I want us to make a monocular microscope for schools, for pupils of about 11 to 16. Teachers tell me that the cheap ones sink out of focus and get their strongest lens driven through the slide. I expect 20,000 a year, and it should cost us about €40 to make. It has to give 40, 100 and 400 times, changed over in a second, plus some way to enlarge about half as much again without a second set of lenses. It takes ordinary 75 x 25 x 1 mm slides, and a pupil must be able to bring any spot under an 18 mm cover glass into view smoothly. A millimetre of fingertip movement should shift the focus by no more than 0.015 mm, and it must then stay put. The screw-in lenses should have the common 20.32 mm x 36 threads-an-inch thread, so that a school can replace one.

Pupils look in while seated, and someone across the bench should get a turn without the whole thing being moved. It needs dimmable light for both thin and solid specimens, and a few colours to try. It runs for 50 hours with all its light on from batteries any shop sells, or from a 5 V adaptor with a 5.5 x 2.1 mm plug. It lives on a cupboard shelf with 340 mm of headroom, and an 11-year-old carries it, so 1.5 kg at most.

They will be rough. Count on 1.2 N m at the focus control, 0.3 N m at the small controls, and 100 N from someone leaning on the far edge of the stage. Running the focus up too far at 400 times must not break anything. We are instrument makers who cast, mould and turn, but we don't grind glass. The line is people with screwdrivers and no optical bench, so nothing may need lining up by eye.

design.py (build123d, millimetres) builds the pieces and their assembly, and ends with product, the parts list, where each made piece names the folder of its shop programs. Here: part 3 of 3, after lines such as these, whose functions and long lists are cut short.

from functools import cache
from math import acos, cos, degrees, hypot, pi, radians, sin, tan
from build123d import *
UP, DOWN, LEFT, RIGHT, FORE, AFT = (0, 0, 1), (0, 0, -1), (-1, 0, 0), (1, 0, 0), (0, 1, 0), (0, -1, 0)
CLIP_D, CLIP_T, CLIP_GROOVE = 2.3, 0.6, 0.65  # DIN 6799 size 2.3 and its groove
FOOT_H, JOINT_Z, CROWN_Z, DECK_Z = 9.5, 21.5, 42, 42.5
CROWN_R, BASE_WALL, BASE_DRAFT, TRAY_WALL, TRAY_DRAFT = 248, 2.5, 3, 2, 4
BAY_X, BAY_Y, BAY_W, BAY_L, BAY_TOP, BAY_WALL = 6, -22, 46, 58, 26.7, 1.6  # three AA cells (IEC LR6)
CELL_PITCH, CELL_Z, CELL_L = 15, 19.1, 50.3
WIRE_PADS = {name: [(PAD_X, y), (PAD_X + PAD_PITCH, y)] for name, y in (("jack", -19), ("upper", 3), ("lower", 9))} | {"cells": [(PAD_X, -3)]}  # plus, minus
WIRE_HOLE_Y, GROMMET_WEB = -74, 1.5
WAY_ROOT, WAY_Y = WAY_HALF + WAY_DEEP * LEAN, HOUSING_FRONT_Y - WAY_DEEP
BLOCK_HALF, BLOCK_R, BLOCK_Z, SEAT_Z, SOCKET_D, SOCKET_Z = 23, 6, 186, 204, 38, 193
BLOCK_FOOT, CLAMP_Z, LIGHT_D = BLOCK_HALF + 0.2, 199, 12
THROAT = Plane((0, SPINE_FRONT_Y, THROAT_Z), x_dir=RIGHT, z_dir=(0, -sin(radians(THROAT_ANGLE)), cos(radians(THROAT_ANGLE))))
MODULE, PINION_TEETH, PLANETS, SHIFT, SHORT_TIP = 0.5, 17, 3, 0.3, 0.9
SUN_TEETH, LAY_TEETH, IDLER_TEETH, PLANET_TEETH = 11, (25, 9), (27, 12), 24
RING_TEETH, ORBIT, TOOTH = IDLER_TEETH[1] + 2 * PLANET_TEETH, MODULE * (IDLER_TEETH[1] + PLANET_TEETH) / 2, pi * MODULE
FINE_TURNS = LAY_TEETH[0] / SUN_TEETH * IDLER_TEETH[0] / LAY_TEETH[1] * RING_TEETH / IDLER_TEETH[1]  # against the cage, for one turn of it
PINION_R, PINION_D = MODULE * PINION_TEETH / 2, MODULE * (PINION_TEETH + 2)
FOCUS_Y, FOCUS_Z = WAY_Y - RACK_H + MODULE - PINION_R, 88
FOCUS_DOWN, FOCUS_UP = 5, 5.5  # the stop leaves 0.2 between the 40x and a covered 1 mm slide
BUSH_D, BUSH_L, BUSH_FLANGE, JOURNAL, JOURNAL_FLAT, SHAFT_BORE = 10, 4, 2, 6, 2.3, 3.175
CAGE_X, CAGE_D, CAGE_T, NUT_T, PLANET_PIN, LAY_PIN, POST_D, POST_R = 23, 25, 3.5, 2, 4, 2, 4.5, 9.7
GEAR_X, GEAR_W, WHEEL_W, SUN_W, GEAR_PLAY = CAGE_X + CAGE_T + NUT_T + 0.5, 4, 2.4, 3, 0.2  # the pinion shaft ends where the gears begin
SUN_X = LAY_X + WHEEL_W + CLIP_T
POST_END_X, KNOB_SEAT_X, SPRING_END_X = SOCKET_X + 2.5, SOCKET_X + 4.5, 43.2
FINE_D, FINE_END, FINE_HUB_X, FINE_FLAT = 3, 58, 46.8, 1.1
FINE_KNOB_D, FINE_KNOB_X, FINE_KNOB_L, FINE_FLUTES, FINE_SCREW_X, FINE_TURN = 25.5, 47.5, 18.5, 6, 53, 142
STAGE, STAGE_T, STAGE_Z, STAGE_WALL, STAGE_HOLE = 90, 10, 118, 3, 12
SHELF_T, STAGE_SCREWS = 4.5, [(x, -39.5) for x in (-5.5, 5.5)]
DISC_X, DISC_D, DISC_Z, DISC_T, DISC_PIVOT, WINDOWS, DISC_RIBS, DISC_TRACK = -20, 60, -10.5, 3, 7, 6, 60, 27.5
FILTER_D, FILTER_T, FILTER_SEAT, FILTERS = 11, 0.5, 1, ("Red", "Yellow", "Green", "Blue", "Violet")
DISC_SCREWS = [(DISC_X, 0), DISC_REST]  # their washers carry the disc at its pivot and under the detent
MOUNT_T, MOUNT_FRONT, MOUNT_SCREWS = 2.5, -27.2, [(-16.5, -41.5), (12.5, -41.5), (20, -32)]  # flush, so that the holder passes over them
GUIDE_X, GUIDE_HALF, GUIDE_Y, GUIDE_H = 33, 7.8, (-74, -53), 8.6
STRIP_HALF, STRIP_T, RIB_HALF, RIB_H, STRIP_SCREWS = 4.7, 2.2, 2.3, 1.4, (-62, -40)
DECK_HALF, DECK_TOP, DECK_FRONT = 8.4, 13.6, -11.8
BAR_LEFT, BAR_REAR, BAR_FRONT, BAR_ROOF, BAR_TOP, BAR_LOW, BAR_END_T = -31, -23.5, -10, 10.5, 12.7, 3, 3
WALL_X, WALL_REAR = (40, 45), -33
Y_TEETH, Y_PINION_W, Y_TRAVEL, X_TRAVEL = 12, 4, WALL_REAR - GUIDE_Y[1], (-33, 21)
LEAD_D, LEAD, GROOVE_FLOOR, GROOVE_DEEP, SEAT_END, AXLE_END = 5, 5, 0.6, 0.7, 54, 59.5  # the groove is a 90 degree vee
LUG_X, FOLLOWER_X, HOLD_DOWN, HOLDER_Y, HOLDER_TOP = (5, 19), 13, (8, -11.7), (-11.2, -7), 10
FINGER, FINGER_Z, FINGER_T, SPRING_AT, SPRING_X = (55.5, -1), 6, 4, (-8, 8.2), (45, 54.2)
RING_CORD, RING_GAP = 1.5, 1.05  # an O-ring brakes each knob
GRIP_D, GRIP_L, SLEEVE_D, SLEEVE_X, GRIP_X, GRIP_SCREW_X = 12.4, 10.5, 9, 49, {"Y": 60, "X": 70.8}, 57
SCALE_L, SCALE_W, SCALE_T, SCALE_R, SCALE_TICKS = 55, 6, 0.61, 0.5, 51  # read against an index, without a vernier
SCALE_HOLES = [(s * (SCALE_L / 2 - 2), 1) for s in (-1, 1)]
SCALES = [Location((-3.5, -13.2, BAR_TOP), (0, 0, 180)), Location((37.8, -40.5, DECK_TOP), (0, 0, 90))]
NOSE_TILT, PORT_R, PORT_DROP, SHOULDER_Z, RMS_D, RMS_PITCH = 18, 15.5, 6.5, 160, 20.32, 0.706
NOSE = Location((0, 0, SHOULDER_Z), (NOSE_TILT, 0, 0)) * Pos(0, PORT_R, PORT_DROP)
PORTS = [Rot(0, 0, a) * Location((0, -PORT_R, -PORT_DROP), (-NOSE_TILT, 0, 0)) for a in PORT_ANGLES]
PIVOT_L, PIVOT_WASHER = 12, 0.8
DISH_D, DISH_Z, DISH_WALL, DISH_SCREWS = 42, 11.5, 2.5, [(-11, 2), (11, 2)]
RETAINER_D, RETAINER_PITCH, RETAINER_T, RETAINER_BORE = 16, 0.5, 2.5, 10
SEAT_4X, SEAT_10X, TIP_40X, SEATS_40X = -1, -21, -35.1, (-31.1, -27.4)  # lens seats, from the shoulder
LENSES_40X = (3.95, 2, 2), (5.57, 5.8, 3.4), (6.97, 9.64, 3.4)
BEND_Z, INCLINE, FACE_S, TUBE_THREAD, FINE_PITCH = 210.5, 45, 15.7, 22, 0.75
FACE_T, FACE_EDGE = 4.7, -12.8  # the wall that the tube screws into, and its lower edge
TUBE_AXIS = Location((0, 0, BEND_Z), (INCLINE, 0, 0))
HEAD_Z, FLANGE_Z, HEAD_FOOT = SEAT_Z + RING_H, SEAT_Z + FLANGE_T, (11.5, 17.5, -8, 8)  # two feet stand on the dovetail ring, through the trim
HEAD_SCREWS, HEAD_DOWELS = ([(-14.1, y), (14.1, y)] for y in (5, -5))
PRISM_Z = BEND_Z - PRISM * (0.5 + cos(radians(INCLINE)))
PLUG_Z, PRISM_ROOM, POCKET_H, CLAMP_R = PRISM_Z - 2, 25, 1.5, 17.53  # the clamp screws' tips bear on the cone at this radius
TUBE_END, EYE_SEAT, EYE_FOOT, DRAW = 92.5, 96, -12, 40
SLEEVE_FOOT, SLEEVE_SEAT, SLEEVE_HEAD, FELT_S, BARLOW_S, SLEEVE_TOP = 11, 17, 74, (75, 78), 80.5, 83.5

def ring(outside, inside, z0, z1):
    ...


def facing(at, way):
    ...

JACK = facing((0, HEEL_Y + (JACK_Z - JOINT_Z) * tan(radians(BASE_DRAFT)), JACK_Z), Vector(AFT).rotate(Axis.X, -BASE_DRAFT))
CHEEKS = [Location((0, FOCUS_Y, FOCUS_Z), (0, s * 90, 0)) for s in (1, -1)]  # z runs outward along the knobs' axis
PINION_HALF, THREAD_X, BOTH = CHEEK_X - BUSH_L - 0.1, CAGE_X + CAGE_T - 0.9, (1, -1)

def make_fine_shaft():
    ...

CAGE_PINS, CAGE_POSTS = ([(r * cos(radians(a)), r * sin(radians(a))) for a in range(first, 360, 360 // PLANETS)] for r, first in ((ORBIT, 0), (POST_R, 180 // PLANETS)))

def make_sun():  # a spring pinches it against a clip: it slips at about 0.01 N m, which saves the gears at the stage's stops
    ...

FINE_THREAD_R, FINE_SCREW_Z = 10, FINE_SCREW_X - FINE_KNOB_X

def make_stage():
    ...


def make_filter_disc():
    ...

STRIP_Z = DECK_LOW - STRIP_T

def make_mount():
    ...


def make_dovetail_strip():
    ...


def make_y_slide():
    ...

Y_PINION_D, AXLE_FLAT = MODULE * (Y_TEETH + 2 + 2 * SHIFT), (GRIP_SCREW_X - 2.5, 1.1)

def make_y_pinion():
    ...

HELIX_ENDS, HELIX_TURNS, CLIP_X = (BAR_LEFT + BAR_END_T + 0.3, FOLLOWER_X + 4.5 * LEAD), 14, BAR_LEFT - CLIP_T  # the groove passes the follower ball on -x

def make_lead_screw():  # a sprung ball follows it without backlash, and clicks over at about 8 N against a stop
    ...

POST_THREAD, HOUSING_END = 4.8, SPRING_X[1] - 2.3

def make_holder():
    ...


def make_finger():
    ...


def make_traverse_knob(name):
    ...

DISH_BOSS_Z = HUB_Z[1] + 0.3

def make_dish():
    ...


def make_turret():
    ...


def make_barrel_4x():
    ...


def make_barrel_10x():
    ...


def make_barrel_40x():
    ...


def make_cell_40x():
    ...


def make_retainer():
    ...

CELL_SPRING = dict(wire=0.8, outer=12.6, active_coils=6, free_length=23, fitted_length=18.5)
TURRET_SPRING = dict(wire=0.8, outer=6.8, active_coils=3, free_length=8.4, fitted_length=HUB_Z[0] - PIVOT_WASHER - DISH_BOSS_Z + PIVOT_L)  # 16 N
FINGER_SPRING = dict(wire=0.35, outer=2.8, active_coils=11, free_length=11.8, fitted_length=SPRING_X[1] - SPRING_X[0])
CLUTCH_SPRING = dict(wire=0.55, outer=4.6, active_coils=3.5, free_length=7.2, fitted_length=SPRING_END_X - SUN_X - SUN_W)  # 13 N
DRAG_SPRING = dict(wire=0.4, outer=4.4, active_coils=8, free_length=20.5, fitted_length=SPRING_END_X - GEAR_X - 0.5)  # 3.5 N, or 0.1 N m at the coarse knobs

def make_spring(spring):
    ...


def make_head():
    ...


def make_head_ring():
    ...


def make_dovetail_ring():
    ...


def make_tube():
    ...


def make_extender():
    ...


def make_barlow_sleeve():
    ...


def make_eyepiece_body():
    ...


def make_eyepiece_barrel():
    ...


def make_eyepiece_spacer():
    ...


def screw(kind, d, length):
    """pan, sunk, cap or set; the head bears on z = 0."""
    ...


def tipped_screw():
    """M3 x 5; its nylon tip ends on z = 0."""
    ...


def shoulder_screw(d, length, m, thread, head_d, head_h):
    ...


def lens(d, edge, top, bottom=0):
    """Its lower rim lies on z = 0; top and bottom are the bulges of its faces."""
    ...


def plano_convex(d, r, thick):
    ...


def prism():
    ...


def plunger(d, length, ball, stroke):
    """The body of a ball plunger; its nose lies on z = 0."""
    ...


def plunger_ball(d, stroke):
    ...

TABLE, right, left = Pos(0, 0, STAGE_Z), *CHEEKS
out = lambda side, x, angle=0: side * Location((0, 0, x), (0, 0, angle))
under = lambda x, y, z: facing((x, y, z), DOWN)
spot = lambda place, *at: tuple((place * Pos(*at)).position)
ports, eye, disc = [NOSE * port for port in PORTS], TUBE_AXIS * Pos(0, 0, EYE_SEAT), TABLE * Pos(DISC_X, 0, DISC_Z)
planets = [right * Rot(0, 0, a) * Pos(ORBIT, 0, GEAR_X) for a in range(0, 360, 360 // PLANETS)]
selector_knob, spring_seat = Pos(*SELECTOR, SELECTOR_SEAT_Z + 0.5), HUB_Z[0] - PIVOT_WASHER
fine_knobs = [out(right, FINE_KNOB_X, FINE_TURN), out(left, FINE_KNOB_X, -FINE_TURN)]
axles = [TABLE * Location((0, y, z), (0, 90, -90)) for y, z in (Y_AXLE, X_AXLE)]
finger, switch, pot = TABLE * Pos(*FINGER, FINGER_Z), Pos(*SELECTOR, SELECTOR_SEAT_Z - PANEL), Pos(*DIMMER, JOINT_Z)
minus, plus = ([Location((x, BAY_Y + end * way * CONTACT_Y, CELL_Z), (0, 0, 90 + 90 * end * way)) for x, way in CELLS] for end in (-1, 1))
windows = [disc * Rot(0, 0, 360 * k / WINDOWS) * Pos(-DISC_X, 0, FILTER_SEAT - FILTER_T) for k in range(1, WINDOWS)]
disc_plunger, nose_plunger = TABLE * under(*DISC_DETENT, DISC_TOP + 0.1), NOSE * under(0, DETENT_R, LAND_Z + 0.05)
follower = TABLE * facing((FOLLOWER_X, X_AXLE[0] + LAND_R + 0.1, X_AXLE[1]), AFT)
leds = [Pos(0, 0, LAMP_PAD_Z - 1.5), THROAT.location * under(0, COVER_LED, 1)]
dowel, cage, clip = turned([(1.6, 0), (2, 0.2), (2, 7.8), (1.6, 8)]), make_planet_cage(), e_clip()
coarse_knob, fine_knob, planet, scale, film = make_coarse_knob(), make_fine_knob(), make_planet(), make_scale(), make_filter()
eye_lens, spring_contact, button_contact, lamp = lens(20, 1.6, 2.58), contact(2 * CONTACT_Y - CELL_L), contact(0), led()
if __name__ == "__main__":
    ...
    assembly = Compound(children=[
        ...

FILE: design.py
        *[side * Pos(x, y, KNOB_SEAT_X) * screw("pan", 2, 8) for side in CHEEKS for x, y in CAGE_POSTS],  # Coarse knob screw
        out(right, 0, FINE_TURN) * make_fine_shaft(),  # Fine shaft-1
        out(right, SUN_X) * make_sun(),  # Sun-1
        out(right, SUN_X + SUN_W) * make_spring(CLUTCH_SPRING),  # Clutch spring-1
        out(left, GEAR_X) * ring(7, 3.2, 0, 0.5),  # Friction washer-1
        out(left, GEAR_X + 0.5) * make_spring(DRAG_SPRING),  # Drag spring-1
        *[out(side, x) * clip for side, x in ((right, SUN_X - CLIP_T), (right, SPRING_END_X), (left, SPRING_END_X))],  # Fine shaft clip
        *[place * fine_knob for place in fine_knobs],  # Fine knob
        *[place * facing((0, FINE_FLAT + 8, FINE_SCREW_Z), FORE) * screw("set", 3, 8) for place in fine_knobs],  # Fine knob screw
        TABLE * make_stage(),  # Stage-1
        *[TABLE * Pos(x, y) * screw("sunk", 3, 14) for x, y in STAGE_SCREWS],  # Stage screw
        disc * make_filter_disc(),  # Filter disc-1
        windows[0] * film,  # Red filter-1
        windows[1] * film,  # Yellow filter-1
        windows[2] * film,  # Green filter-1
        windows[3] * film,  # Blue filter-1
        windows[4] * film,  # Violet filter-1
        *[TABLE * under(x, y, DISC_Z) * ring(12, 3.2, 0, 1) for x, y in DISC_SCREWS],  # Disc washer
        *[TABLE * under(x, y, DISC_Z - 1) * screw("pan", 3, 6) for x, y in DISC_SCREWS],  # Disc screw
        disc_plunger * plunger(3, 7, 1.5, 0.4),  # Disc plunger-1
        out(disc_plunger, -0.02) * plunger_ball(1.5, 0.4),  # Disc ball-1
        TABLE * make_mount(),  # Mount-1
        *[TABLE * Pos(x, y, MOUNT_T) * screw("sunk", 2.5, 6) for x, y in MOUNT_SCREWS],  # Mount screw
        TABLE * make_dovetail_strip(),  # Dovetail strip-1
        TABLE * make_y_slide(),  # Y slide-1
        *[TABLE * Pos(GUIDE_X, y, DECK_TOP) * screw("sunk", 2, 8) for y in STRIP_SCREWS],  # Strip screw
        *[TABLE * place * scale for place in SCALES],  # Scale
        *[TABLE * place * Pos(*at, SCALE_T) * screw("pan", 1.6, 2.5) for place in SCALES for at in SCALE_HOLES],  # Scale screw
        axles[0] * make_y_pinion(),  # Y pinion-1
        axles[1] * make_lead_screw(),  # Lead screw-1

        out(axles[1], CLIP_X, 90) * clip,  # Lead screw clip-1
        *[out(axle, WALL_X[1] + RING_GAP / 2) * Torus((LEAD_D + RING_CORD) / 2, RING_CORD / 2) for axle in axles],  # Knob ring
        axles[0] * make_traverse_knob("Y"),  # Y knob-1
        axles[1] * make_traverse_knob("X"),  # X knob-1
        *[axle * facing((0, AXLE_FLAT[1] + 3, GRIP_SCREW_X), FORE) * screw("set", 2.5, 3) for axle in axles],  # Knob screw
        TABLE * make_holder(),  # Holder-1
        follower * plunger(4, 9, 2.5, 0.8),  # Follower plunger-1
        out(follower, -0.27) * plunger_ball(2.5, 0.8),  # Follower ball-1
        TABLE * under(*HOLD_DOWN, BAR_ROOF) * tipped_screw(),  # Holder screw-1
        TABLE * facing((SPRING_X[0], *SPRING_AT), RIGHT) * make_spring(FINGER_SPRING),  # Finger spring-1
        finger * make_finger(),  # Finger-1
        finger * shoulder_screw(3, FINGER_T, 2.5, POST_THREAD, 5.5, 4.5),  # Finger post-1

        NOSE * make_dish(),  # Dish-1
        *[NOSE * under(x, y, DISH_Z - DISH_WALL) * screw("pan", 3, 8) for x, y in DISH_SCREWS],  # Dish screw
        nose_plunger * plunger(4, 9, 2.5, 0.8),  # Nose plunger-1
        out(nose_plunger, -0.07) * plunger_ball(2.5, 0.8),  # Nose ball-1
        NOSE * make_turret(),  # Turret-1
        out(NOSE, spring_seat) * ring(9, 4.3, 0, PIVOT_WASHER),  # Turret washer-1
        NOSE * under(0, 0, spring_seat) * make_spring(TURRET_SPRING),  # Turret spring-1
        NOSE * under(0, 0, DISH_BOSS_Z) * shoulder_screw(4, PIVOT_L, 3, 7, 7, 3),  # Turret screw-1
        ports[1] * make_barrel_4x(),  # Barrel 4x-1
        ports[1] * Pos(0, 0, SEAT_4X) * lens(10, 3, 0.8),  # Doublet 4x-1
        ports[2] * make_barrel_10x(),  # Barrel 10x-1
        ports[2] * Pos(0, 0, SEAT_10X) * lens(8, 3.1, 1.2),  # Doublet 10x-1
        ports[0] * make_barrel_40x(),  # Barrel 40x-1
        ports[0] * make_cell_40x(),  # Cell 40x-1
        ports[0] * Pos(0, 0, TIP_40X) * plano_convex(*LENSES_40X[0]),  # Front lens 40x-1
        ports[0] * Pos(0, 0, SEATS_40X[0]) * plano_convex(*LENSES_40X[1]),  # Doublet 40x-1
        ports[0] * Pos(0, 0, SEATS_40X[1]) * plano_convex(*LENSES_40X[2]),  # Rear doublet 40x-1
        ports[0] * Pos(0, 0, -17) * make_spring(CELL_SPRING),  # Cell spring-1
        ports[0] * Pos(0, 0, 1.5) * make_retainer(),  # Retainer-1
        make_dovetail_ring(),  # Dovetail ring-1
        *[facing((s * CLAMP_R, 0, CLAMP_Z), (s, 0, 0)) * tipped_screw() for s in (-1, 1)],  # Clamp screw
        *[Pos(x, y, FLANGE_Z - 4) * dowel for x, y in HEAD_DOWELS],  # Head dowel
        Pos(0, 0, PRISM_Z) * prism(),  # Prism-1
        Pos(0, 0, SEAT_Z) * make_head_ring(),  # Head ring-1
        make_head(),  # Head-1
        *[under(x, y, PLUG_Z) * screw("cap", 2.5, 20) for x, y in HEAD_SCREWS],  # Head screw
        TUBE_AXIS * make_tube(),  # Tube-1
        TUBE_AXIS * make_extender(),  # Extender-1
        TUBE_AXIS * make_barlow_sleeve(),  # Barlow sleeve-1
        TUBE_AXIS * ring(20.5, 17.5, *FELT_S),  # Friction ring-1
        TUBE_AXIS * Pos(0, 0, BARLOW_S) * lens(15, 3, -1.1),  # Barlow lens-1
        eye * make_eyepiece_barrel(),  # Eyepiece barrel-1
        eye * make_eyepiece_spacer(),  # Eyepiece spacer-1
        *[eye * place * eye_lens for place in (Pos(0, 0, 6.5), under(0, 0, 26.5))],  # Eyepiece lens
        eye * make_eyepiece_body(),  # Eyepiece body-1
    ])

    def made(material, finish, *names, **more):
        return {n: {"folder": n.lower().replace(" ", "_"), "material": material, "finish": finish, **more} for n in names}

    def standard(size, *names, **more):
        return {n: {"bought": size, **more} for n in names}

    def unit(name, title, material, finish, grams, **more):
        return {name: {"bought": title, "material": material, "finish": finish, "grams": grams, **more}}

    def thread(male, d, pitch, z0, z1, place=Pos()):
        return {"male": male, "d": d, "pitch": pitch, "from": spot(place, 0, 0, z0), "to": spot(place, 0, 0, z1)}

    def copies(*names):
        """Names with a count ("Planet 3") or a number ("Scale-2"); else the first copy."""
        found = []
        for name in names:
            piece, _, count = name.rpartition(" ")
            found += [f"{piece}-{k + 1}" for k in range(int(count))] if count.isdigit() else [name if "-" in name else name + "-1"]
        return found

    def put(names, way=UP, travel=30, **more):
        names = [names] if names[0] == "@" else copies(*names.split(", "))
        return {"put": names, **(more or {"from": tuple(way), "travel": travel})}

    def group(name, *steps):
        return {"group": name, "steps": steps}

    def joint(name, kind, on, at, axis, span=None, **more):
        return {"name": name, "type": kind, "on": on, "moves": name, "at": tuple(at), "axis": tuple(axis), **({"range": span} if span else {}), **more}

    def wire(colour, *points):
        ways = [Vector(b) - Vector(a) for a, b in zip([points[0], *points], [*points[1:], points[-1]])]
        return {"d": 1.2, "finish": colour + " plastic", "through": [["frame", p, tuple(way.normalized())] for p, way in zip(points, ways)]}

    black, grey, white, anodised, glass = "black plastic", "#38393b plastic", "white paint", "black anodised", ("glass", "clear glass")
    nose_up, tube_up, jack_out, throat_out = Plane(NOSE).z_dir, Plane(TUBE_AXIS).z_dir, Plane(JACK).z_dir, -THROAT.z_dir
    port_down = [-Plane(port).z_dir for port in ports]
    rms, rise, run = thread(True, RMS_D, RMS_PITCH, 1.5, 4), radians(PINION_R), radians(MODULE * Y_TEETH / 2)
    coarse_range = [-FOCUS_DOWN / rise, FOCUS_UP / rise]
    switch_name, pot_name = "rotary switch, 4 positions, 2 poles, M10 bush, board pins", "board potentiometer 11 mm, 1k linear, 6 mm D shaft"
    jack_name, small_plunger, large_plunger = "DC barrel socket, panel 5.5 x 2.1, M8, switched, 12 V 1 A", "ball plunger M3 x 7, slot, steel, 1.5 to 3 N", "ball plunger M4 x 9, slot, steel, 4 to 9 N"
    tab = lambda place: spot(place, 0, 2.5, BAY_TOP + TRAY_WALL - CELL_Z + 0.3)
    sleeve, centre, opener = (spot(JACK, x, 0, -16.5) for x in (-2.6, 0, 2.6))
    pad_up = lambda name, k: [(*WIRE_PADS[name][k], z) for z in (JOINT_Z, JOINT_Z + 6)]
    lead = lambda k, x: [spot(leds[k], x, 0, z) for z in (-7, -3.5)]
    product = {
        "name": "School monocular microscope",
        "yearly": 20000,
        "pieces": {
            **made("aluminium A380", white, "Base", "Arm", "Arm cover"),
            **made("aluminium A380", white, "Head", threads=[thread(False, TUBE_THREAD, FINE_PITCH, FACE_S - FACE_T, FACE_S, TUBE_AXIS)]),
            **made("aluminium A380", "black paint", "Stage"),
            **made("zinc", "black paint", "Carrier", "Mount", "Y slide", "Finger", "Dish"),
            **made("zinc", "#303030 paint", "Turret", threads=[thread(False, RMS_D, RMS_PITCH, 0, 4.5, port) for port in PORTS]),
            **made("zinc", "nickel", "Holder"),
            **made("zinc", "zinc", "Planet cage", "Knob hub", folder="planet_cage"),
            **made("ABS", grey, "Tray", "Battery door"),
            **made("ABS", black, "Lamp housing", "Selector knob", "Dimmer wheel", "Coarse knob", "Fine knob", "Side plate", "Filter disc"),
            **made("ABS", "#ff9030 plastic", "Head ring"),
            **made("acetal (POM)", black, "Ring gear", "Idler"),
            **made("PA6", "white plastic", "Planet", "Lay gear"),
            **{f"{colour} filter": {"folder": "filter", "material": "PET", "finish": f"clear {colour.lower()} plastic"} for colour in FILTERS},
            **made("brass C360", "brass", "Rack", "Lead screw", "Y pinion", "Sun", "Focus gib"),
            **made("brass C360", "black paint", "Cell 40x"),
            **made("brass C360", "brass", "Pinion shaft", threads=[thread(True, JOURNAL, FINE_PITCH, s * THREAD_X, s * GEAR_X) for s in BOTH]),
            **made("brass C360", "nickel", "Dovetail strip", "Y gib"),
            **made("stainless steel 303", "stainless steel", "Fine shaft"),
            **made("stainless steel 304", "stainless steel", "Cell spring", "Finger spring"),
            **made("spring steel", "blackened steel", "Turret spring", "Clutch spring", "Drag spring"),
            **made("aluminium 5052-H32", "aluminium", "Scale"),
            **made("aluminium 6061-T6", anodised, "Y knob", "X knob", "Dovetail ring", "Extender", "Eyepiece spacer"),
            **made("aluminium 6061-T6", anodised, "Barrel 4x", "Barrel 10x", threads=[rms]),
            **made("aluminium 6061-T6", anodised, "Barrel 40x", threads=[rms, thread(False, RETAINER_D, RETAINER_PITCH, 0, 4)]),
            **made("aluminium 6061-T6", anodised, "Retainer", threads=[thread(True, RETAINER_D, RETAINER_PITCH, 0, RETAINER_T)]),
            **made("aluminium 6061-T6", anodised, "Tube", threads=[thread(True, TUBE_THREAD, FINE_PITCH, SLEEVE_FOOT, 14.2), thread(False, RETAINER_D, RETAINER_PITCH, SLEEVE_FOOT, SLEEVE_SEAT)]),
            **made("aluminium 6061-T6", anodised, "Barlow sleeve", threads=[thread(True, RETAINER_D, RETAINER_PITCH, SLEEVE_FOOT, SLEEVE_SEAT - 1.5)]),
            **made("aluminium 6061-T6", anodised, "Eyepiece barrel", threads=[thread(True, TUBE_THREAD, FINE_PITCH, 0, 4)]),
            **made("aluminium 6061-T6", anodised, "Eyepiece body", threads=[thread(False, TUBE_THREAD, FINE_PITCH, 0, 4.5)]),
            **made("FR4", "green", "Board"),
            **standard("TAPPING 2.9x13", "Lamp screw"), **standard("INSERT M3x4", "Door insert", "Selector insert"),
            **standard("ISO7045 M3x25", "Foot screw"), **standard("ISO7045 M3x12", "Arm screw"), **standard("ISO7045 M3x8", "Dish screw"),
            **standard("ISO7045 M3x6", "Board screw", "Disc screw", "Door screw"), **standard("ISO7045 M2.5x8", "Cover screw", "Rack screw"),
            **standard("ISO7045 M2x8", "Coarse knob screw"), **standard("ISO7045 M1.6x2.5", "Scale screw"), **standard("ISO4762 M2.5x20", "Head screw"),
            **standard("ISO10642 M3x14", "Stage screw"), **standard("ISO10642 M2.5x6", "Cheek screw", "Mount screw"), **standard("ISO10642 M2x8", "Strip screw"),
            **standard("ISO4026 M3x6", "Selector screw"), **standard("ISO4026 M3x8", "Fine knob screw"), **standard("ISO4026 M2.5x3", "Knob screw"),
            **standard("ISO4026 M2x3", "Gib screw"), **standard("ISO7089 M3", "Friction washer"), **standard("ISO7089 M4", "Turret washer"), **standard("ORING 5x1.5", "Knob ring"),
            **standard("ISO4032 M3", "Stop nut"), **standard("DIN6799 2.3", "Lead screw clip", "Fine shaft clip"), **standard("ISO2338 2x8", "Head dowel"),
            **standard("CELL AA", "Cell"), **standard("LED 5", "LED"),
            **unit("Friction ring", "felt strip 3 x 1.5, self-adhesive, cut to 60", "felt", "black felt", 0.07),
            **unit("Foot", "rubber foot 12 x 9.5, screw hole M3", "rubber", "black rubber", 0.9),
            **unit("Grommet", "rubber grommet for a 6 mm hole, 6 x 4, 1.5 mm panel", "rubber", "black rubber", 0.25),
            **unit("Spring contact", "AA cell spring contact with solder tab", "spring steel, nickel plated", "nickel", 0.5, flexible=True, set=True),
            **unit("Button contact", "AA cell button contact with solder tab", "steel, nickel plated", "nickel", 0.4, set=True),
            **standard("set screw with nylon tip M3 x 5, socket 1.5", "Clamp screw", "Holder screw", material="steel, 45H", finish="black steel", grams=0.16, threads=[thread(True, 3, 0.5, 0.75, 5)]),
            **unit("Jack", jack_name, "brass, nickel-plated", "nickel", 3, inside=black, threads=[thread(True, 8, 0.75, -12, 0)]),
            **unit("Jack nut", "thin panel nut M8x0.75, hexagon 10, 2 thick, brass", "brass", "nickel", 0.6, threads=[thread(False, 8, 0.75, 0, 2)]),
            **unit("Selector switch", switch_name, "pa6", black, 9, threads=[thread(True, 10, 0.75, 0.5, 8)]),
            **unit("Selector shaft", switch_name, "pa6", "white plastic", 0.8), **unit("Selector pins", switch_name, "brass", "tinned", 0.33),
            **unit("Selector nut", "thin panel nut M10x0.75, hexagon 14, 2 thick, brass", "brass", "nickel", 1.6, threads=[thread(False, 10, 0.75, 0, 2)]),
            **unit("Resistor", "resistor 100 ohm, 0.25 W, 6.3 x 2.5, wire leads", "ceramic", "blue plastic", 0.2),
            **unit("Dimmer", pot_name, "pa6", "blue plastic", 1.5), **unit("Dimmer shaft", pot_name, "pa6", black, 0.4),
            **unit("Stop screw", "knurled thumb screw M3 x 14, head 8 x 3", "steel", "nickel", 1.8, threads=[thread(True, 3, 0.5, 0, 14)]),
            **unit("Bush", "flanged sintered bush 6 x 10 x 6, flange 14 x 2", "sintered bronze SINT-A50, oil-soaked", "bronze", 3),
            **unit("Hub nut", "thin panel nut M6x0.75, hexagon 8, 2 thick, brass", "brass", "nickel", 0.5, threads=[thread(False, JOURNAL, FINE_PITCH, 0, NUT_T)]),
            **unit("Disc washer", "fender washer M3, 3.2 x 12 x 1", "steel", "zinc steel", 0.8),
            **unit("Disc plunger", small_plunger, "mild steel", "blackened steel", 0.3, threads=[thread(True, 3, 0.5, -7, 0)]),
            **standard(large_plunger, "Nose plunger", "Follower plunger", material="mild steel", finish="blackened steel", grams=0.6, threads=[thread(True, 4, 0.7, -9, 0)]),
            **unit("Disc ball", small_plunger, "hardened steel", "hardened steel", 0.014),
            **standard(large_plunger, "Nose ball", "Follower ball", material="hardened steel", finish="hardened steel", grams=0.06),
            **unit("Finger post", "slotted shoulder screw 3 x 4, M2.5", "stainless steel", "stainless steel", 1.1, threads=[thread(True, 2.5, 0.45, -POST_THREAD, 0)]),
            **unit("Turret screw", "slotted shoulder screw 4 x 12, M3", "alloy steel", "blackened steel", 2.4, threads=[thread(True, 3, 0.5, -7, 0)]),
            **unit("Collector lens", "singlet lens 20 mm, plano-convex, f 25 mm, glass", *glass, 3.3),
            **unit("Eyepiece lens", "singlet lens 20 mm, plano-convex, f 40 mm, glass", *glass, 2.3),
            **unit("Barlow lens", "singlet lens 15 mm, plano-concave, f -50 mm, glass", *glass, 1.1),
            **unit("Front lens 40x", "half-ball lens 4 mm, f 3.9 mm, glass", *glass, 0.04),
            **unit("Doublet 4x", "achromatic doublet 10 mm, f 30 mm", *glass, 0.8),
            **unit("Doublet 10x", "achromatic doublet 8 mm, f 16 mm", *glass, 0.5),
            **unit("Doublet 40x", "cemented doublet 5.6 mm, f 19 mm, ground to order", *glass, 0.2),
            **unit("Rear doublet 40x", "cemented doublet 7 mm, f 21 mm, ground to order", *glass, 0.33),
            **unit("Prism", "half-penta prism 12 mm, 45 degrees, silvered, glass", *glass, 3.7),
        },
        "bodies": {
            "frame": ["Base-1"],
            "selector": copies("Selector shaft", "Selector knob", "Selector insert", "Selector screw"),
            "dimmer": copies("Dimmer shaft", "Dimmer wheel"),
            "coarse": copies("Pinion shaft", "Planet cage", "Knob hub", "Hub nut 2", "Friction washer", "Coarse knob 2", "Coarse knob screw 6"),
            **{f"planet {k}": [f"Planet-{k}"] for k in (1, 2, 3)},
            "idler": ["Idler-1"],
            "lay gear": ["Lay gear-1"],
            "sun": ["Sun-1"],
            "fine": copies("Fine shaft", "Fine shaft clip 3", "Clutch spring", "Drag spring", "Fine knob 2", "Fine knob screw 2"),
            "stage": copies("Carrier", "Rack", "Rack screw 2", "Stage", "Stage screw 2", "Disc washer 2", "Disc screw 2", "Disc plunger", "Mount", "Mount screw 3", "Y gib", "Gib screw-3", "Gib screw-4"),
            "disc": copies("Filter disc", *[f"{colour} filter" for colour in FILTERS]),
            "disc ball": ["Disc ball-1"],
            "y slide": copies("Y slide", "Dovetail strip", "Strip screw 2", "Scale 2", "Scale screw 4"),
            "y knob": copies("Y pinion", "Y knob", "Knob ring-1", "Knob screw-1"),
            "x knob": copies("Lead screw", "Lead screw clip", "X knob", "Knob ring-2", "Knob screw-2"),
            "holder": copies("Holder", "Follower plunger", "Follower ball", "Holder screw", "Finger post", "Finger spring"),
            "finger": ["Finger-1"],
            "turret": copies("Turret", "Turret washer", "Barrel 4x", "Doublet 4x", "Barrel 10x", "Doublet 10x", "Barrel 40x", "Cell spring", "Retainer"),
            "nose ball": ["Nose ball-1"],
            "cell": copies("Cell 40x", "Front lens 40x", "Doublet 40x", "Rear doublet 40x"),
            "head": copies("Head", "Head ring", "Dovetail ring", "Prism", "Head dowel 2", "Head screw 2", "Tube", "Barlow sleeve", "Friction ring", "Barlow lens"),
            "extender": ["Extender-1"],
            "eyepiece": copies("Eyepiece barrel", "Eyepiece spacer", "Eyepiece lens 2", "Eyepiece body"),
        },
        "joins": [
            *[[c, "Tray-1", "stake"] for c in copies("Spring contact 3", "Button contact 3")],
            *[[*copies(a, b), "press"] for a, b in [("Door insert-1", "Tray"), ("Door insert-2", "Tray"), ("Selector insert", "Selector knob")]],  # knurled and set hot
            *[[c, "Arm-1", "press"] for c in copies("Bush 2")],
            *[[f"{colour} filter-1", "Filter disc-1", "glue"] for colour in FILTERS],
            *[[*copies(a, b), how] for a, b, how in [
                ("Selector pins", "Board", "solder"), ("Dimmer", "Board", "solder"), ("Resistor-1", "Board", "solder"), ("Resistor-2", "Board", "solder"),
                ("LED-1", "Base", "glue"), ("LED-2", "Arm cover", "glue"), ("Collector lens", "Lamp housing", "glue"), ("Prism", "Dovetail ring", "glue"),
                ("Head dowel-1", "Dovetail ring", "press"), ("Head dowel-2", "Dovetail ring", "press"), ("Barlow lens", "Barlow sleeve", "glue"),
                ("Friction ring", "Barlow sleeve", "glue"), ("Doublet 4x", "Barrel 4x", "glue"), ("Doublet 10x", "Barrel 10x", "glue"),
                ("Doublet 40x", "Cell 40x", "glue"), ("Rear doublet 40x", "Cell 40x", "glue"), ("Front lens 40x", "Cell 40x", "glue")]],
        ],

        "joints": [  # the ways, the turret's land and the head's dovetail run in damping grease, the gears in a light one
            joint("selector", "hinge", "frame", switch.position, DOWN, [0, 90]),
            joint("dimmer", "hinge", "frame", pot.position, DOWN, [-140, 140]),
            joint("coarse", "hinge", "frame", right.position, RIGHT, coarse_range, holds_by=copies("Drag spring", "Friction washer")),
            *[joint(f"planet {k + 1}", "hinge", "coarse", place.position, RIGHT) for k, place in enumerate(planets)],
            joint("idler", "hinge", "coarse", right.position, RIGHT),
            joint("lay gear", "hinge", "coarse", planets[0].position, RIGHT),
            joint("sun", "hinge", "coarse", right.position, RIGHT, [FINE_TURNS * a for a in coarse_range]),
            joint("fine", "hinge", "sun", right.position, RIGHT, holds_by=copies("Clutch spring", "Sun")),  # turns the sun, and slips only at a stop
            joint("stage", "slide", "frame", (0, WAY_Y, FOCUS_Z), UP, [-FOCUS_DOWN, FOCUS_UP]),
            joint("disc", "hinge", "stage", disc.position, UP, holds_by=copies("Disc ball", "Filter disc")),
            joint("disc ball", "slide", "stage", disc_plunger.position, UP, [-0.02, 0.38]),
            joint("y slide", "slide", "stage", spot(TABLE, GUIDE_X, GUIDE_Y[1], STRIP_Z), AFT, [0, Y_TRAVEL]),
            joint("y knob", "hinge", "y slide", spot(axles[0], 0, 0, WALL_X[1]), RIGHT, [0, Y_TRAVEL / run], holds_by=copies("Knob ring-1", "Y slide")),
            joint("holder", "slide", "y slide", spot(axles[1], 0, 0, FOLLOWER_X), RIGHT, X_TRAVEL),
            joint("x knob", "hinge", "y slide", spot(axles[1], 0, 0, WALL_X[1]), LEFT, [360 * x / LEAD for x in X_TRAVEL], holds_by=copies("Knob ring-2", "Y slide")),
            joint("finger", "hinge", "holder", finger.position, DOWN, [0, 14]),
            joint("turret", "hinge", "frame", NOSE.position, nose_up, holds_by=copies("Nose ball", "Turret")),
            joint("nose ball", "slide", "frame", nose_plunger.position, nose_up, [-0.07, 0.73]),
            joint("cell", "slide", "turret", ports[0].position, UP, [0, 2]),
            joint("head", "hinge", "frame", (0, 0, SEAT_Z), UP, holds_by=copies("Clamp screw", "Dovetail ring")),
            joint("extender", "slide", "head", spot(TUBE_AXIS, 0, 0, TUBE_END), tube_up, [0, DRAW], holds_by=copies("Friction ring", "Extender")),
            joint("eyepiece", "slide", "extender", eye.position, tube_up, [0, 15], comes_out=True),
        ],
        "stops": [{"joint": name, "at": at, "between": copies(a, b)} for name, at, a, b in [
            ("stage", -FOCUS_DOWN, "Carrier", "Base"), ("stage", FOCUS_UP, "Carrier", "Stop screw"), ("y slide", 0, "Y slide", "Mount"), ("y slide", Y_TRAVEL, "Y slide", "Mount"),
            ("holder", X_TRAVEL[0], "Holder", "Y slide"), ("holder", X_TRAVEL[1], "Holder", "Y slide"), ("finger", 0, "Finger", "Holder"), ("finger", 14, "Finger", "Holder"),
            ("cell", 0, "Cell 40x", "Barrel 40x"), ("cell", 2, "Cell 40x", "Retainer"),
            ("extender", 0, "Extender", "Tube"), ("extender", DRAW, "Extender", "Barlow sleeve"), ("eyepiece", 0, "Eyepiece barrel", "Extender")]],

        "couples": [
            {"follows": "stage", "drive": "coarse", "ratio": rise, "between": copies("Rack", "Pinion shaft")},
            *[{"follows": follows, "drive": drive, "ratio": -ratio, "between": copies(a, b), "planet": True} for follows, drive, ratio, a, b in [
                ("lay gear", "sun", SUN_TEETH / LAY_TEETH[0], "Lay gear", "Sun"), ("idler", "lay gear", LAY_TEETH[1] / IDLER_TEETH[0], "Idler", "Lay gear"),
                *[(f"planet {k}", "idler", IDLER_TEETH[1] / PLANET_TEETH, f"Planet-{k}", "Idler") for k in (1, 2, 3)],
                ("coarse", "planet 1", PLANET_TEETH / RING_TEETH, "Ring gear", "Planet")]],
            {"follows": "y slide", "drive": "y knob", "ratio": run, "between": copies("Mount", "Y pinion")},
            {"follows": "holder", "drive": "x knob", "ratio": LEAD / 360, "between": copies("Follower ball", "Lead screw")},
        ],
        "followers": [
            {"joint": "disc ball", "between": copies("Disc ball", "Filter disc"), "toward": -1},
            {"joint": "nose ball", "between": copies("Nose ball", "Turret"), "toward": -1},
        ],
        "springs": [
            {"copy": "Finger spring-1", "from": ["holder", spot(TABLE, SPRING_X[0], *SPRING_AT)], "to": ["finger", spot(TABLE, SPRING_X[1], *SPRING_AT)]},
            {"copy": "Turret spring-1", "from": ["frame", spot(NOSE, 0, 0, DISH_BOSS_Z - PIVOT_L)], "to": ["turret", spot(NOSE, 0, 0, spring_seat)]},
            {"copy": "Cell spring-1", "from": ["cell", spot(ports[0], 0, 0, -17)], "to": ["turret", spot(ports[0], 0, 0, 1.5)]},
            {"copy": "Clutch spring-1", "from": ["sun", spot(right, 0, 0, SUN_X + SUN_W)], "to": ["fine", spot(right, 0, 0, SPRING_END_X)]},
            {"copy": "Drag spring-1", "from": ["coarse", spot(left, 0, 0, GEAR_X + 0.5)], "to": ["fine", spot(left, 0, 0, SPRING_END_X)]},
        ],
        "cables": [
            *[wire("blue", tab(a), tuple((Vector(tab(a)) + Vector(tab(b))) / 2 + Vector(0, 0, 4)), tab(b)) for a, b in zip(plus[1:], minus)],  # cells in series
            wire("red", tab(plus[0]), (-16, -1, 33), (-25, -3, 32), *pad_up("cells", 0)[::-1]),
            wire("black", tab(minus[2]), (14, -58, 33), opener),
            wire("red", centre, (-2, -62, 33), (-14, -42, 33), (-24, -23, 33), *pad_up("jack", 0)[::-1]),
            wire("black", sleeve, (1, -60, 35), (-12, -40, 35), (-19, -23, 33), *pad_up("jack", 1)[::-1]),
            *[wire(colour, *pad_up("lower", k), (-14, 6 + 2 * k, 30), (x, 3, 30), *lead(0, x)) for k, (colour, x) in enumerate((("red", -1.25), ("black", 1.25)))],
            *[wire(colour, *pad_up("upper", k), (x - 10, -12, 31), (x, -55, 36), (x, -70, 34), (x, WIRE_HOLE_Y, 39), (x, WIRE_HOLE_Y, 60), (x, WIRE_HOLE_Y, 135),
                   (5 * x, -58, 157), (5 * x, -44, 168), *lead(1, x * Plane(leds[1]).x_dir.X)) for k, (colour, x) in enumerate((("red", -1.25), ("black", 1.25)))],
        ],
        "order": [
            group("slide", put("Y slide"), put("Y pinion", LEFT), put("Holder", FORE), put("Lead screw", RIGHT, 90), put("Lead screw clip", DOWN),
                  put("Follower plunger, Follower ball", FORE), put("Holder screw", DOWN), put("Knob ring 2", RIGHT), put("Y knob", RIGHT), put("X knob", RIGHT), put("Knob screw 2", DOWN),
                  put("Finger spring", RIGHT), put("Finger"), put("Finger post")),
            group("traverse", put("Mount"), put("Dovetail strip", AFT, 45), put("Y gib", AFT), put("Gib screw-3, Gib screw-4", RIGHT),
                  put("@slide"), put("Strip screw 2"), put("Scale 2"), put("Scale screw 4")),
            group("carrier", put("Carrier"), put("Rack", AFT), put("Rack screw 2", FORE)),
            group("disc", put("Filter disc"), put(", ".join(f"{colour} filter" for colour in FILTERS), DOWN)),
            group("table", put("Stage"), put("@disc", DOWN), put("Disc washer 2", DOWN), put("Disc screw 2", DOWN), put("Disc plunger, Disc ball"),
                  put("@carrier", DOWN), put("Stage screw 2"), put("@traverse"), put("Mount screw 3")),
            group("cover", put("Arm cover"), put("LED-2", -throat_out), put("Stop nut", path=[(0, 0, 3), (0, 20, 0)]), put("Stop screw", path=[(0, 0, 12.2), (0, 20, 0)])),
            group("40x", put("Cell 40x"), put("Front lens 40x", DOWN), put("Doublet 40x", UP, 40), put("Rear doublet 40x", UP, 40), put("Barrel 40x", DOWN, 45), put("Cell spring"), put("Retainer")),
            group("10x", put("Barrel 10x"), put("Doublet 10x", -port_down[2])),
            group("4x", put("Barrel 4x"), put("Doublet 4x", -port_down[1])),
            group("fine", put("Fine shaft"), put("Fine shaft clip-1", DOWN), put("Sun", RIGHT, 40)),
            group("arm", put("Arm"), put("@cover", throat_out), put("Cover screw 2", throat_out),
                  put("Dish", -nose_up), put("Dish screw 2", -nose_up), put("Turret", -nose_up), put("Turret washer", -nose_up), put("Turret spring", -nose_up), put("Turret screw", -nose_up),
                  put("Nose plunger, Nose ball", nose_up, 15), put("@40x", DOWN), put("@4x", port_down[1]), put("@10x", port_down[2]),
                  put("@table", DOWN, 100), put("Focus gib", DOWN, 80), put("Gib screw 2", LEFT), put("Pinion shaft", RIGHT, 60), put("Bush-1", RIGHT), put("Bush-2", LEFT),
                  put("Ring gear", RIGHT), put("Side plate", LEFT), put("Cheek screw 2", RIGHT), put("Cheek screw-3, Cheek screw-4", LEFT),
                  put("Planet cage", RIGHT), put("Knob hub", LEFT), put("Hub nut-1", RIGHT), put("Hub nut-2", LEFT), put("Planet 3", RIGHT), put("Idler", RIGHT),
                  put("@fine", RIGHT, 125), put("Lay gear", RIGHT), put("Clutch spring", RIGHT), put("Fine shaft clip-2", DOWN, 25),
                  put("Friction washer", LEFT, 40), put("Drag spring", LEFT, 40), put("Fine shaft clip-3", UP, 15), put("Coarse knob-1", RIGHT, 40), put("Coarse knob-2", LEFT, 40),
                  put("Coarse knob screw 3", RIGHT), put("Coarse knob screw-4, Coarse knob screw-5, Coarse knob screw-6", LEFT),
                  put("Fine knob-1", RIGHT), put("Fine knob-2", LEFT), put("Fine knob screw 2", Plane(fine_knobs[0]).y_dir)),
            group("board", put("Board"), put("Resistor 2"), put("Selector switch, Selector shaft, Selector pins"), put("Dimmer, Dimmer shaft"), put("Dimmer wheel")),
            group("selector", put("Selector knob"), put("Selector insert", FORE, 15)),
            group("tray", put("Tray"), put("Door insert 2, Spring contact 3, Button contact 3", DOWN)),
            group("sleeve", put("Barlow sleeve"), put("Barlow lens", tube_up), put("Friction ring", in_place="wound")),
            group("head", put("Dovetail ring"), put("Head dowel 2"), put("Prism"), put("Head ring"), put("Head"), put("Head screw 2", DOWN),
                  put("Tube", tube_up), put("Extender", tube_up, 80), put("@sleeve", tube_up, 80)),
            group("eyepiece", put("Eyepiece body"), put("Eyepiece lens-2", -tube_up), put("Eyepiece spacer", -tube_up), put("Eyepiece lens-1", -tube_up), put("Eyepiece barrel", -tube_up)),
            put("Base"), put("Grommet"), put("LED-1", DOWN), put("Lamp housing"), put("Collector lens"), put("Lamp screw 2", DOWN), put("Jack", jack_out), put("Jack nut", -jack_out, 16),
            put("@arm"), put("Arm screw 4", DOWN), put("@board", DOWN, 40), put("Board screw 2", DOWN), put("Selector nut", UP, 20), put("@selector", UP, 20), put("Selector screw", FORE, 15),
            put("@tray", DOWN), put("Foot 4", DOWN), put("Foot screw 4", DOWN), put("Cell 3", DOWN), put("Battery door", DOWN), put("Door screw 2", DOWN),
            put("@head"), put("Clamp screw-1", LEFT), put("Clamp screw-2", RIGHT), put("@eyepiece", tube_up),
        ],
        "show": [
            {"move": {"selector": 30}, "seconds": 0.4},
            {"light": True, "seconds": 0.3},
            {"move": {"dimmer": 100, "disc": 60, "turret": 120}, "seconds": 1.3},
            {"move": {"sun": 68 * FINE_TURNS}, "seconds": 1.5},
            {"move": {"x knob": -720, "y knob": 190}, "seconds": 1.7},
            {"move": {"extender": DRAW}, "seconds": 1},
        ],
        "spec": {"volts": 4.5, "watts": 0.13, "grams": 1200, "work": [{"drive": "sun", "by": "finger", "out": "stage", "travel": FOCUS_DOWN + FOCUS_UP}],
                 "loads": [{"joint": "coarse", "newton_metres": 1.2}, {"joint": "x knob", "newton_metres": 0.3}, {"joint": "y knob", "newton_metres": 0.3},  # a hand's full force
                           {"joint": "sun", "newton_metres": 0.015},  # the most that its clutch passes; the coarse knobs' torque goes straight to the pinion
                           {"on": "Stage-1", "newtons": 100, "way": DOWN, "at": (0, STAGE / 2 - 5, STAGE_Z)}, {"on": "X knob-1", "newtons": 50, "way": DOWN}]},
    }
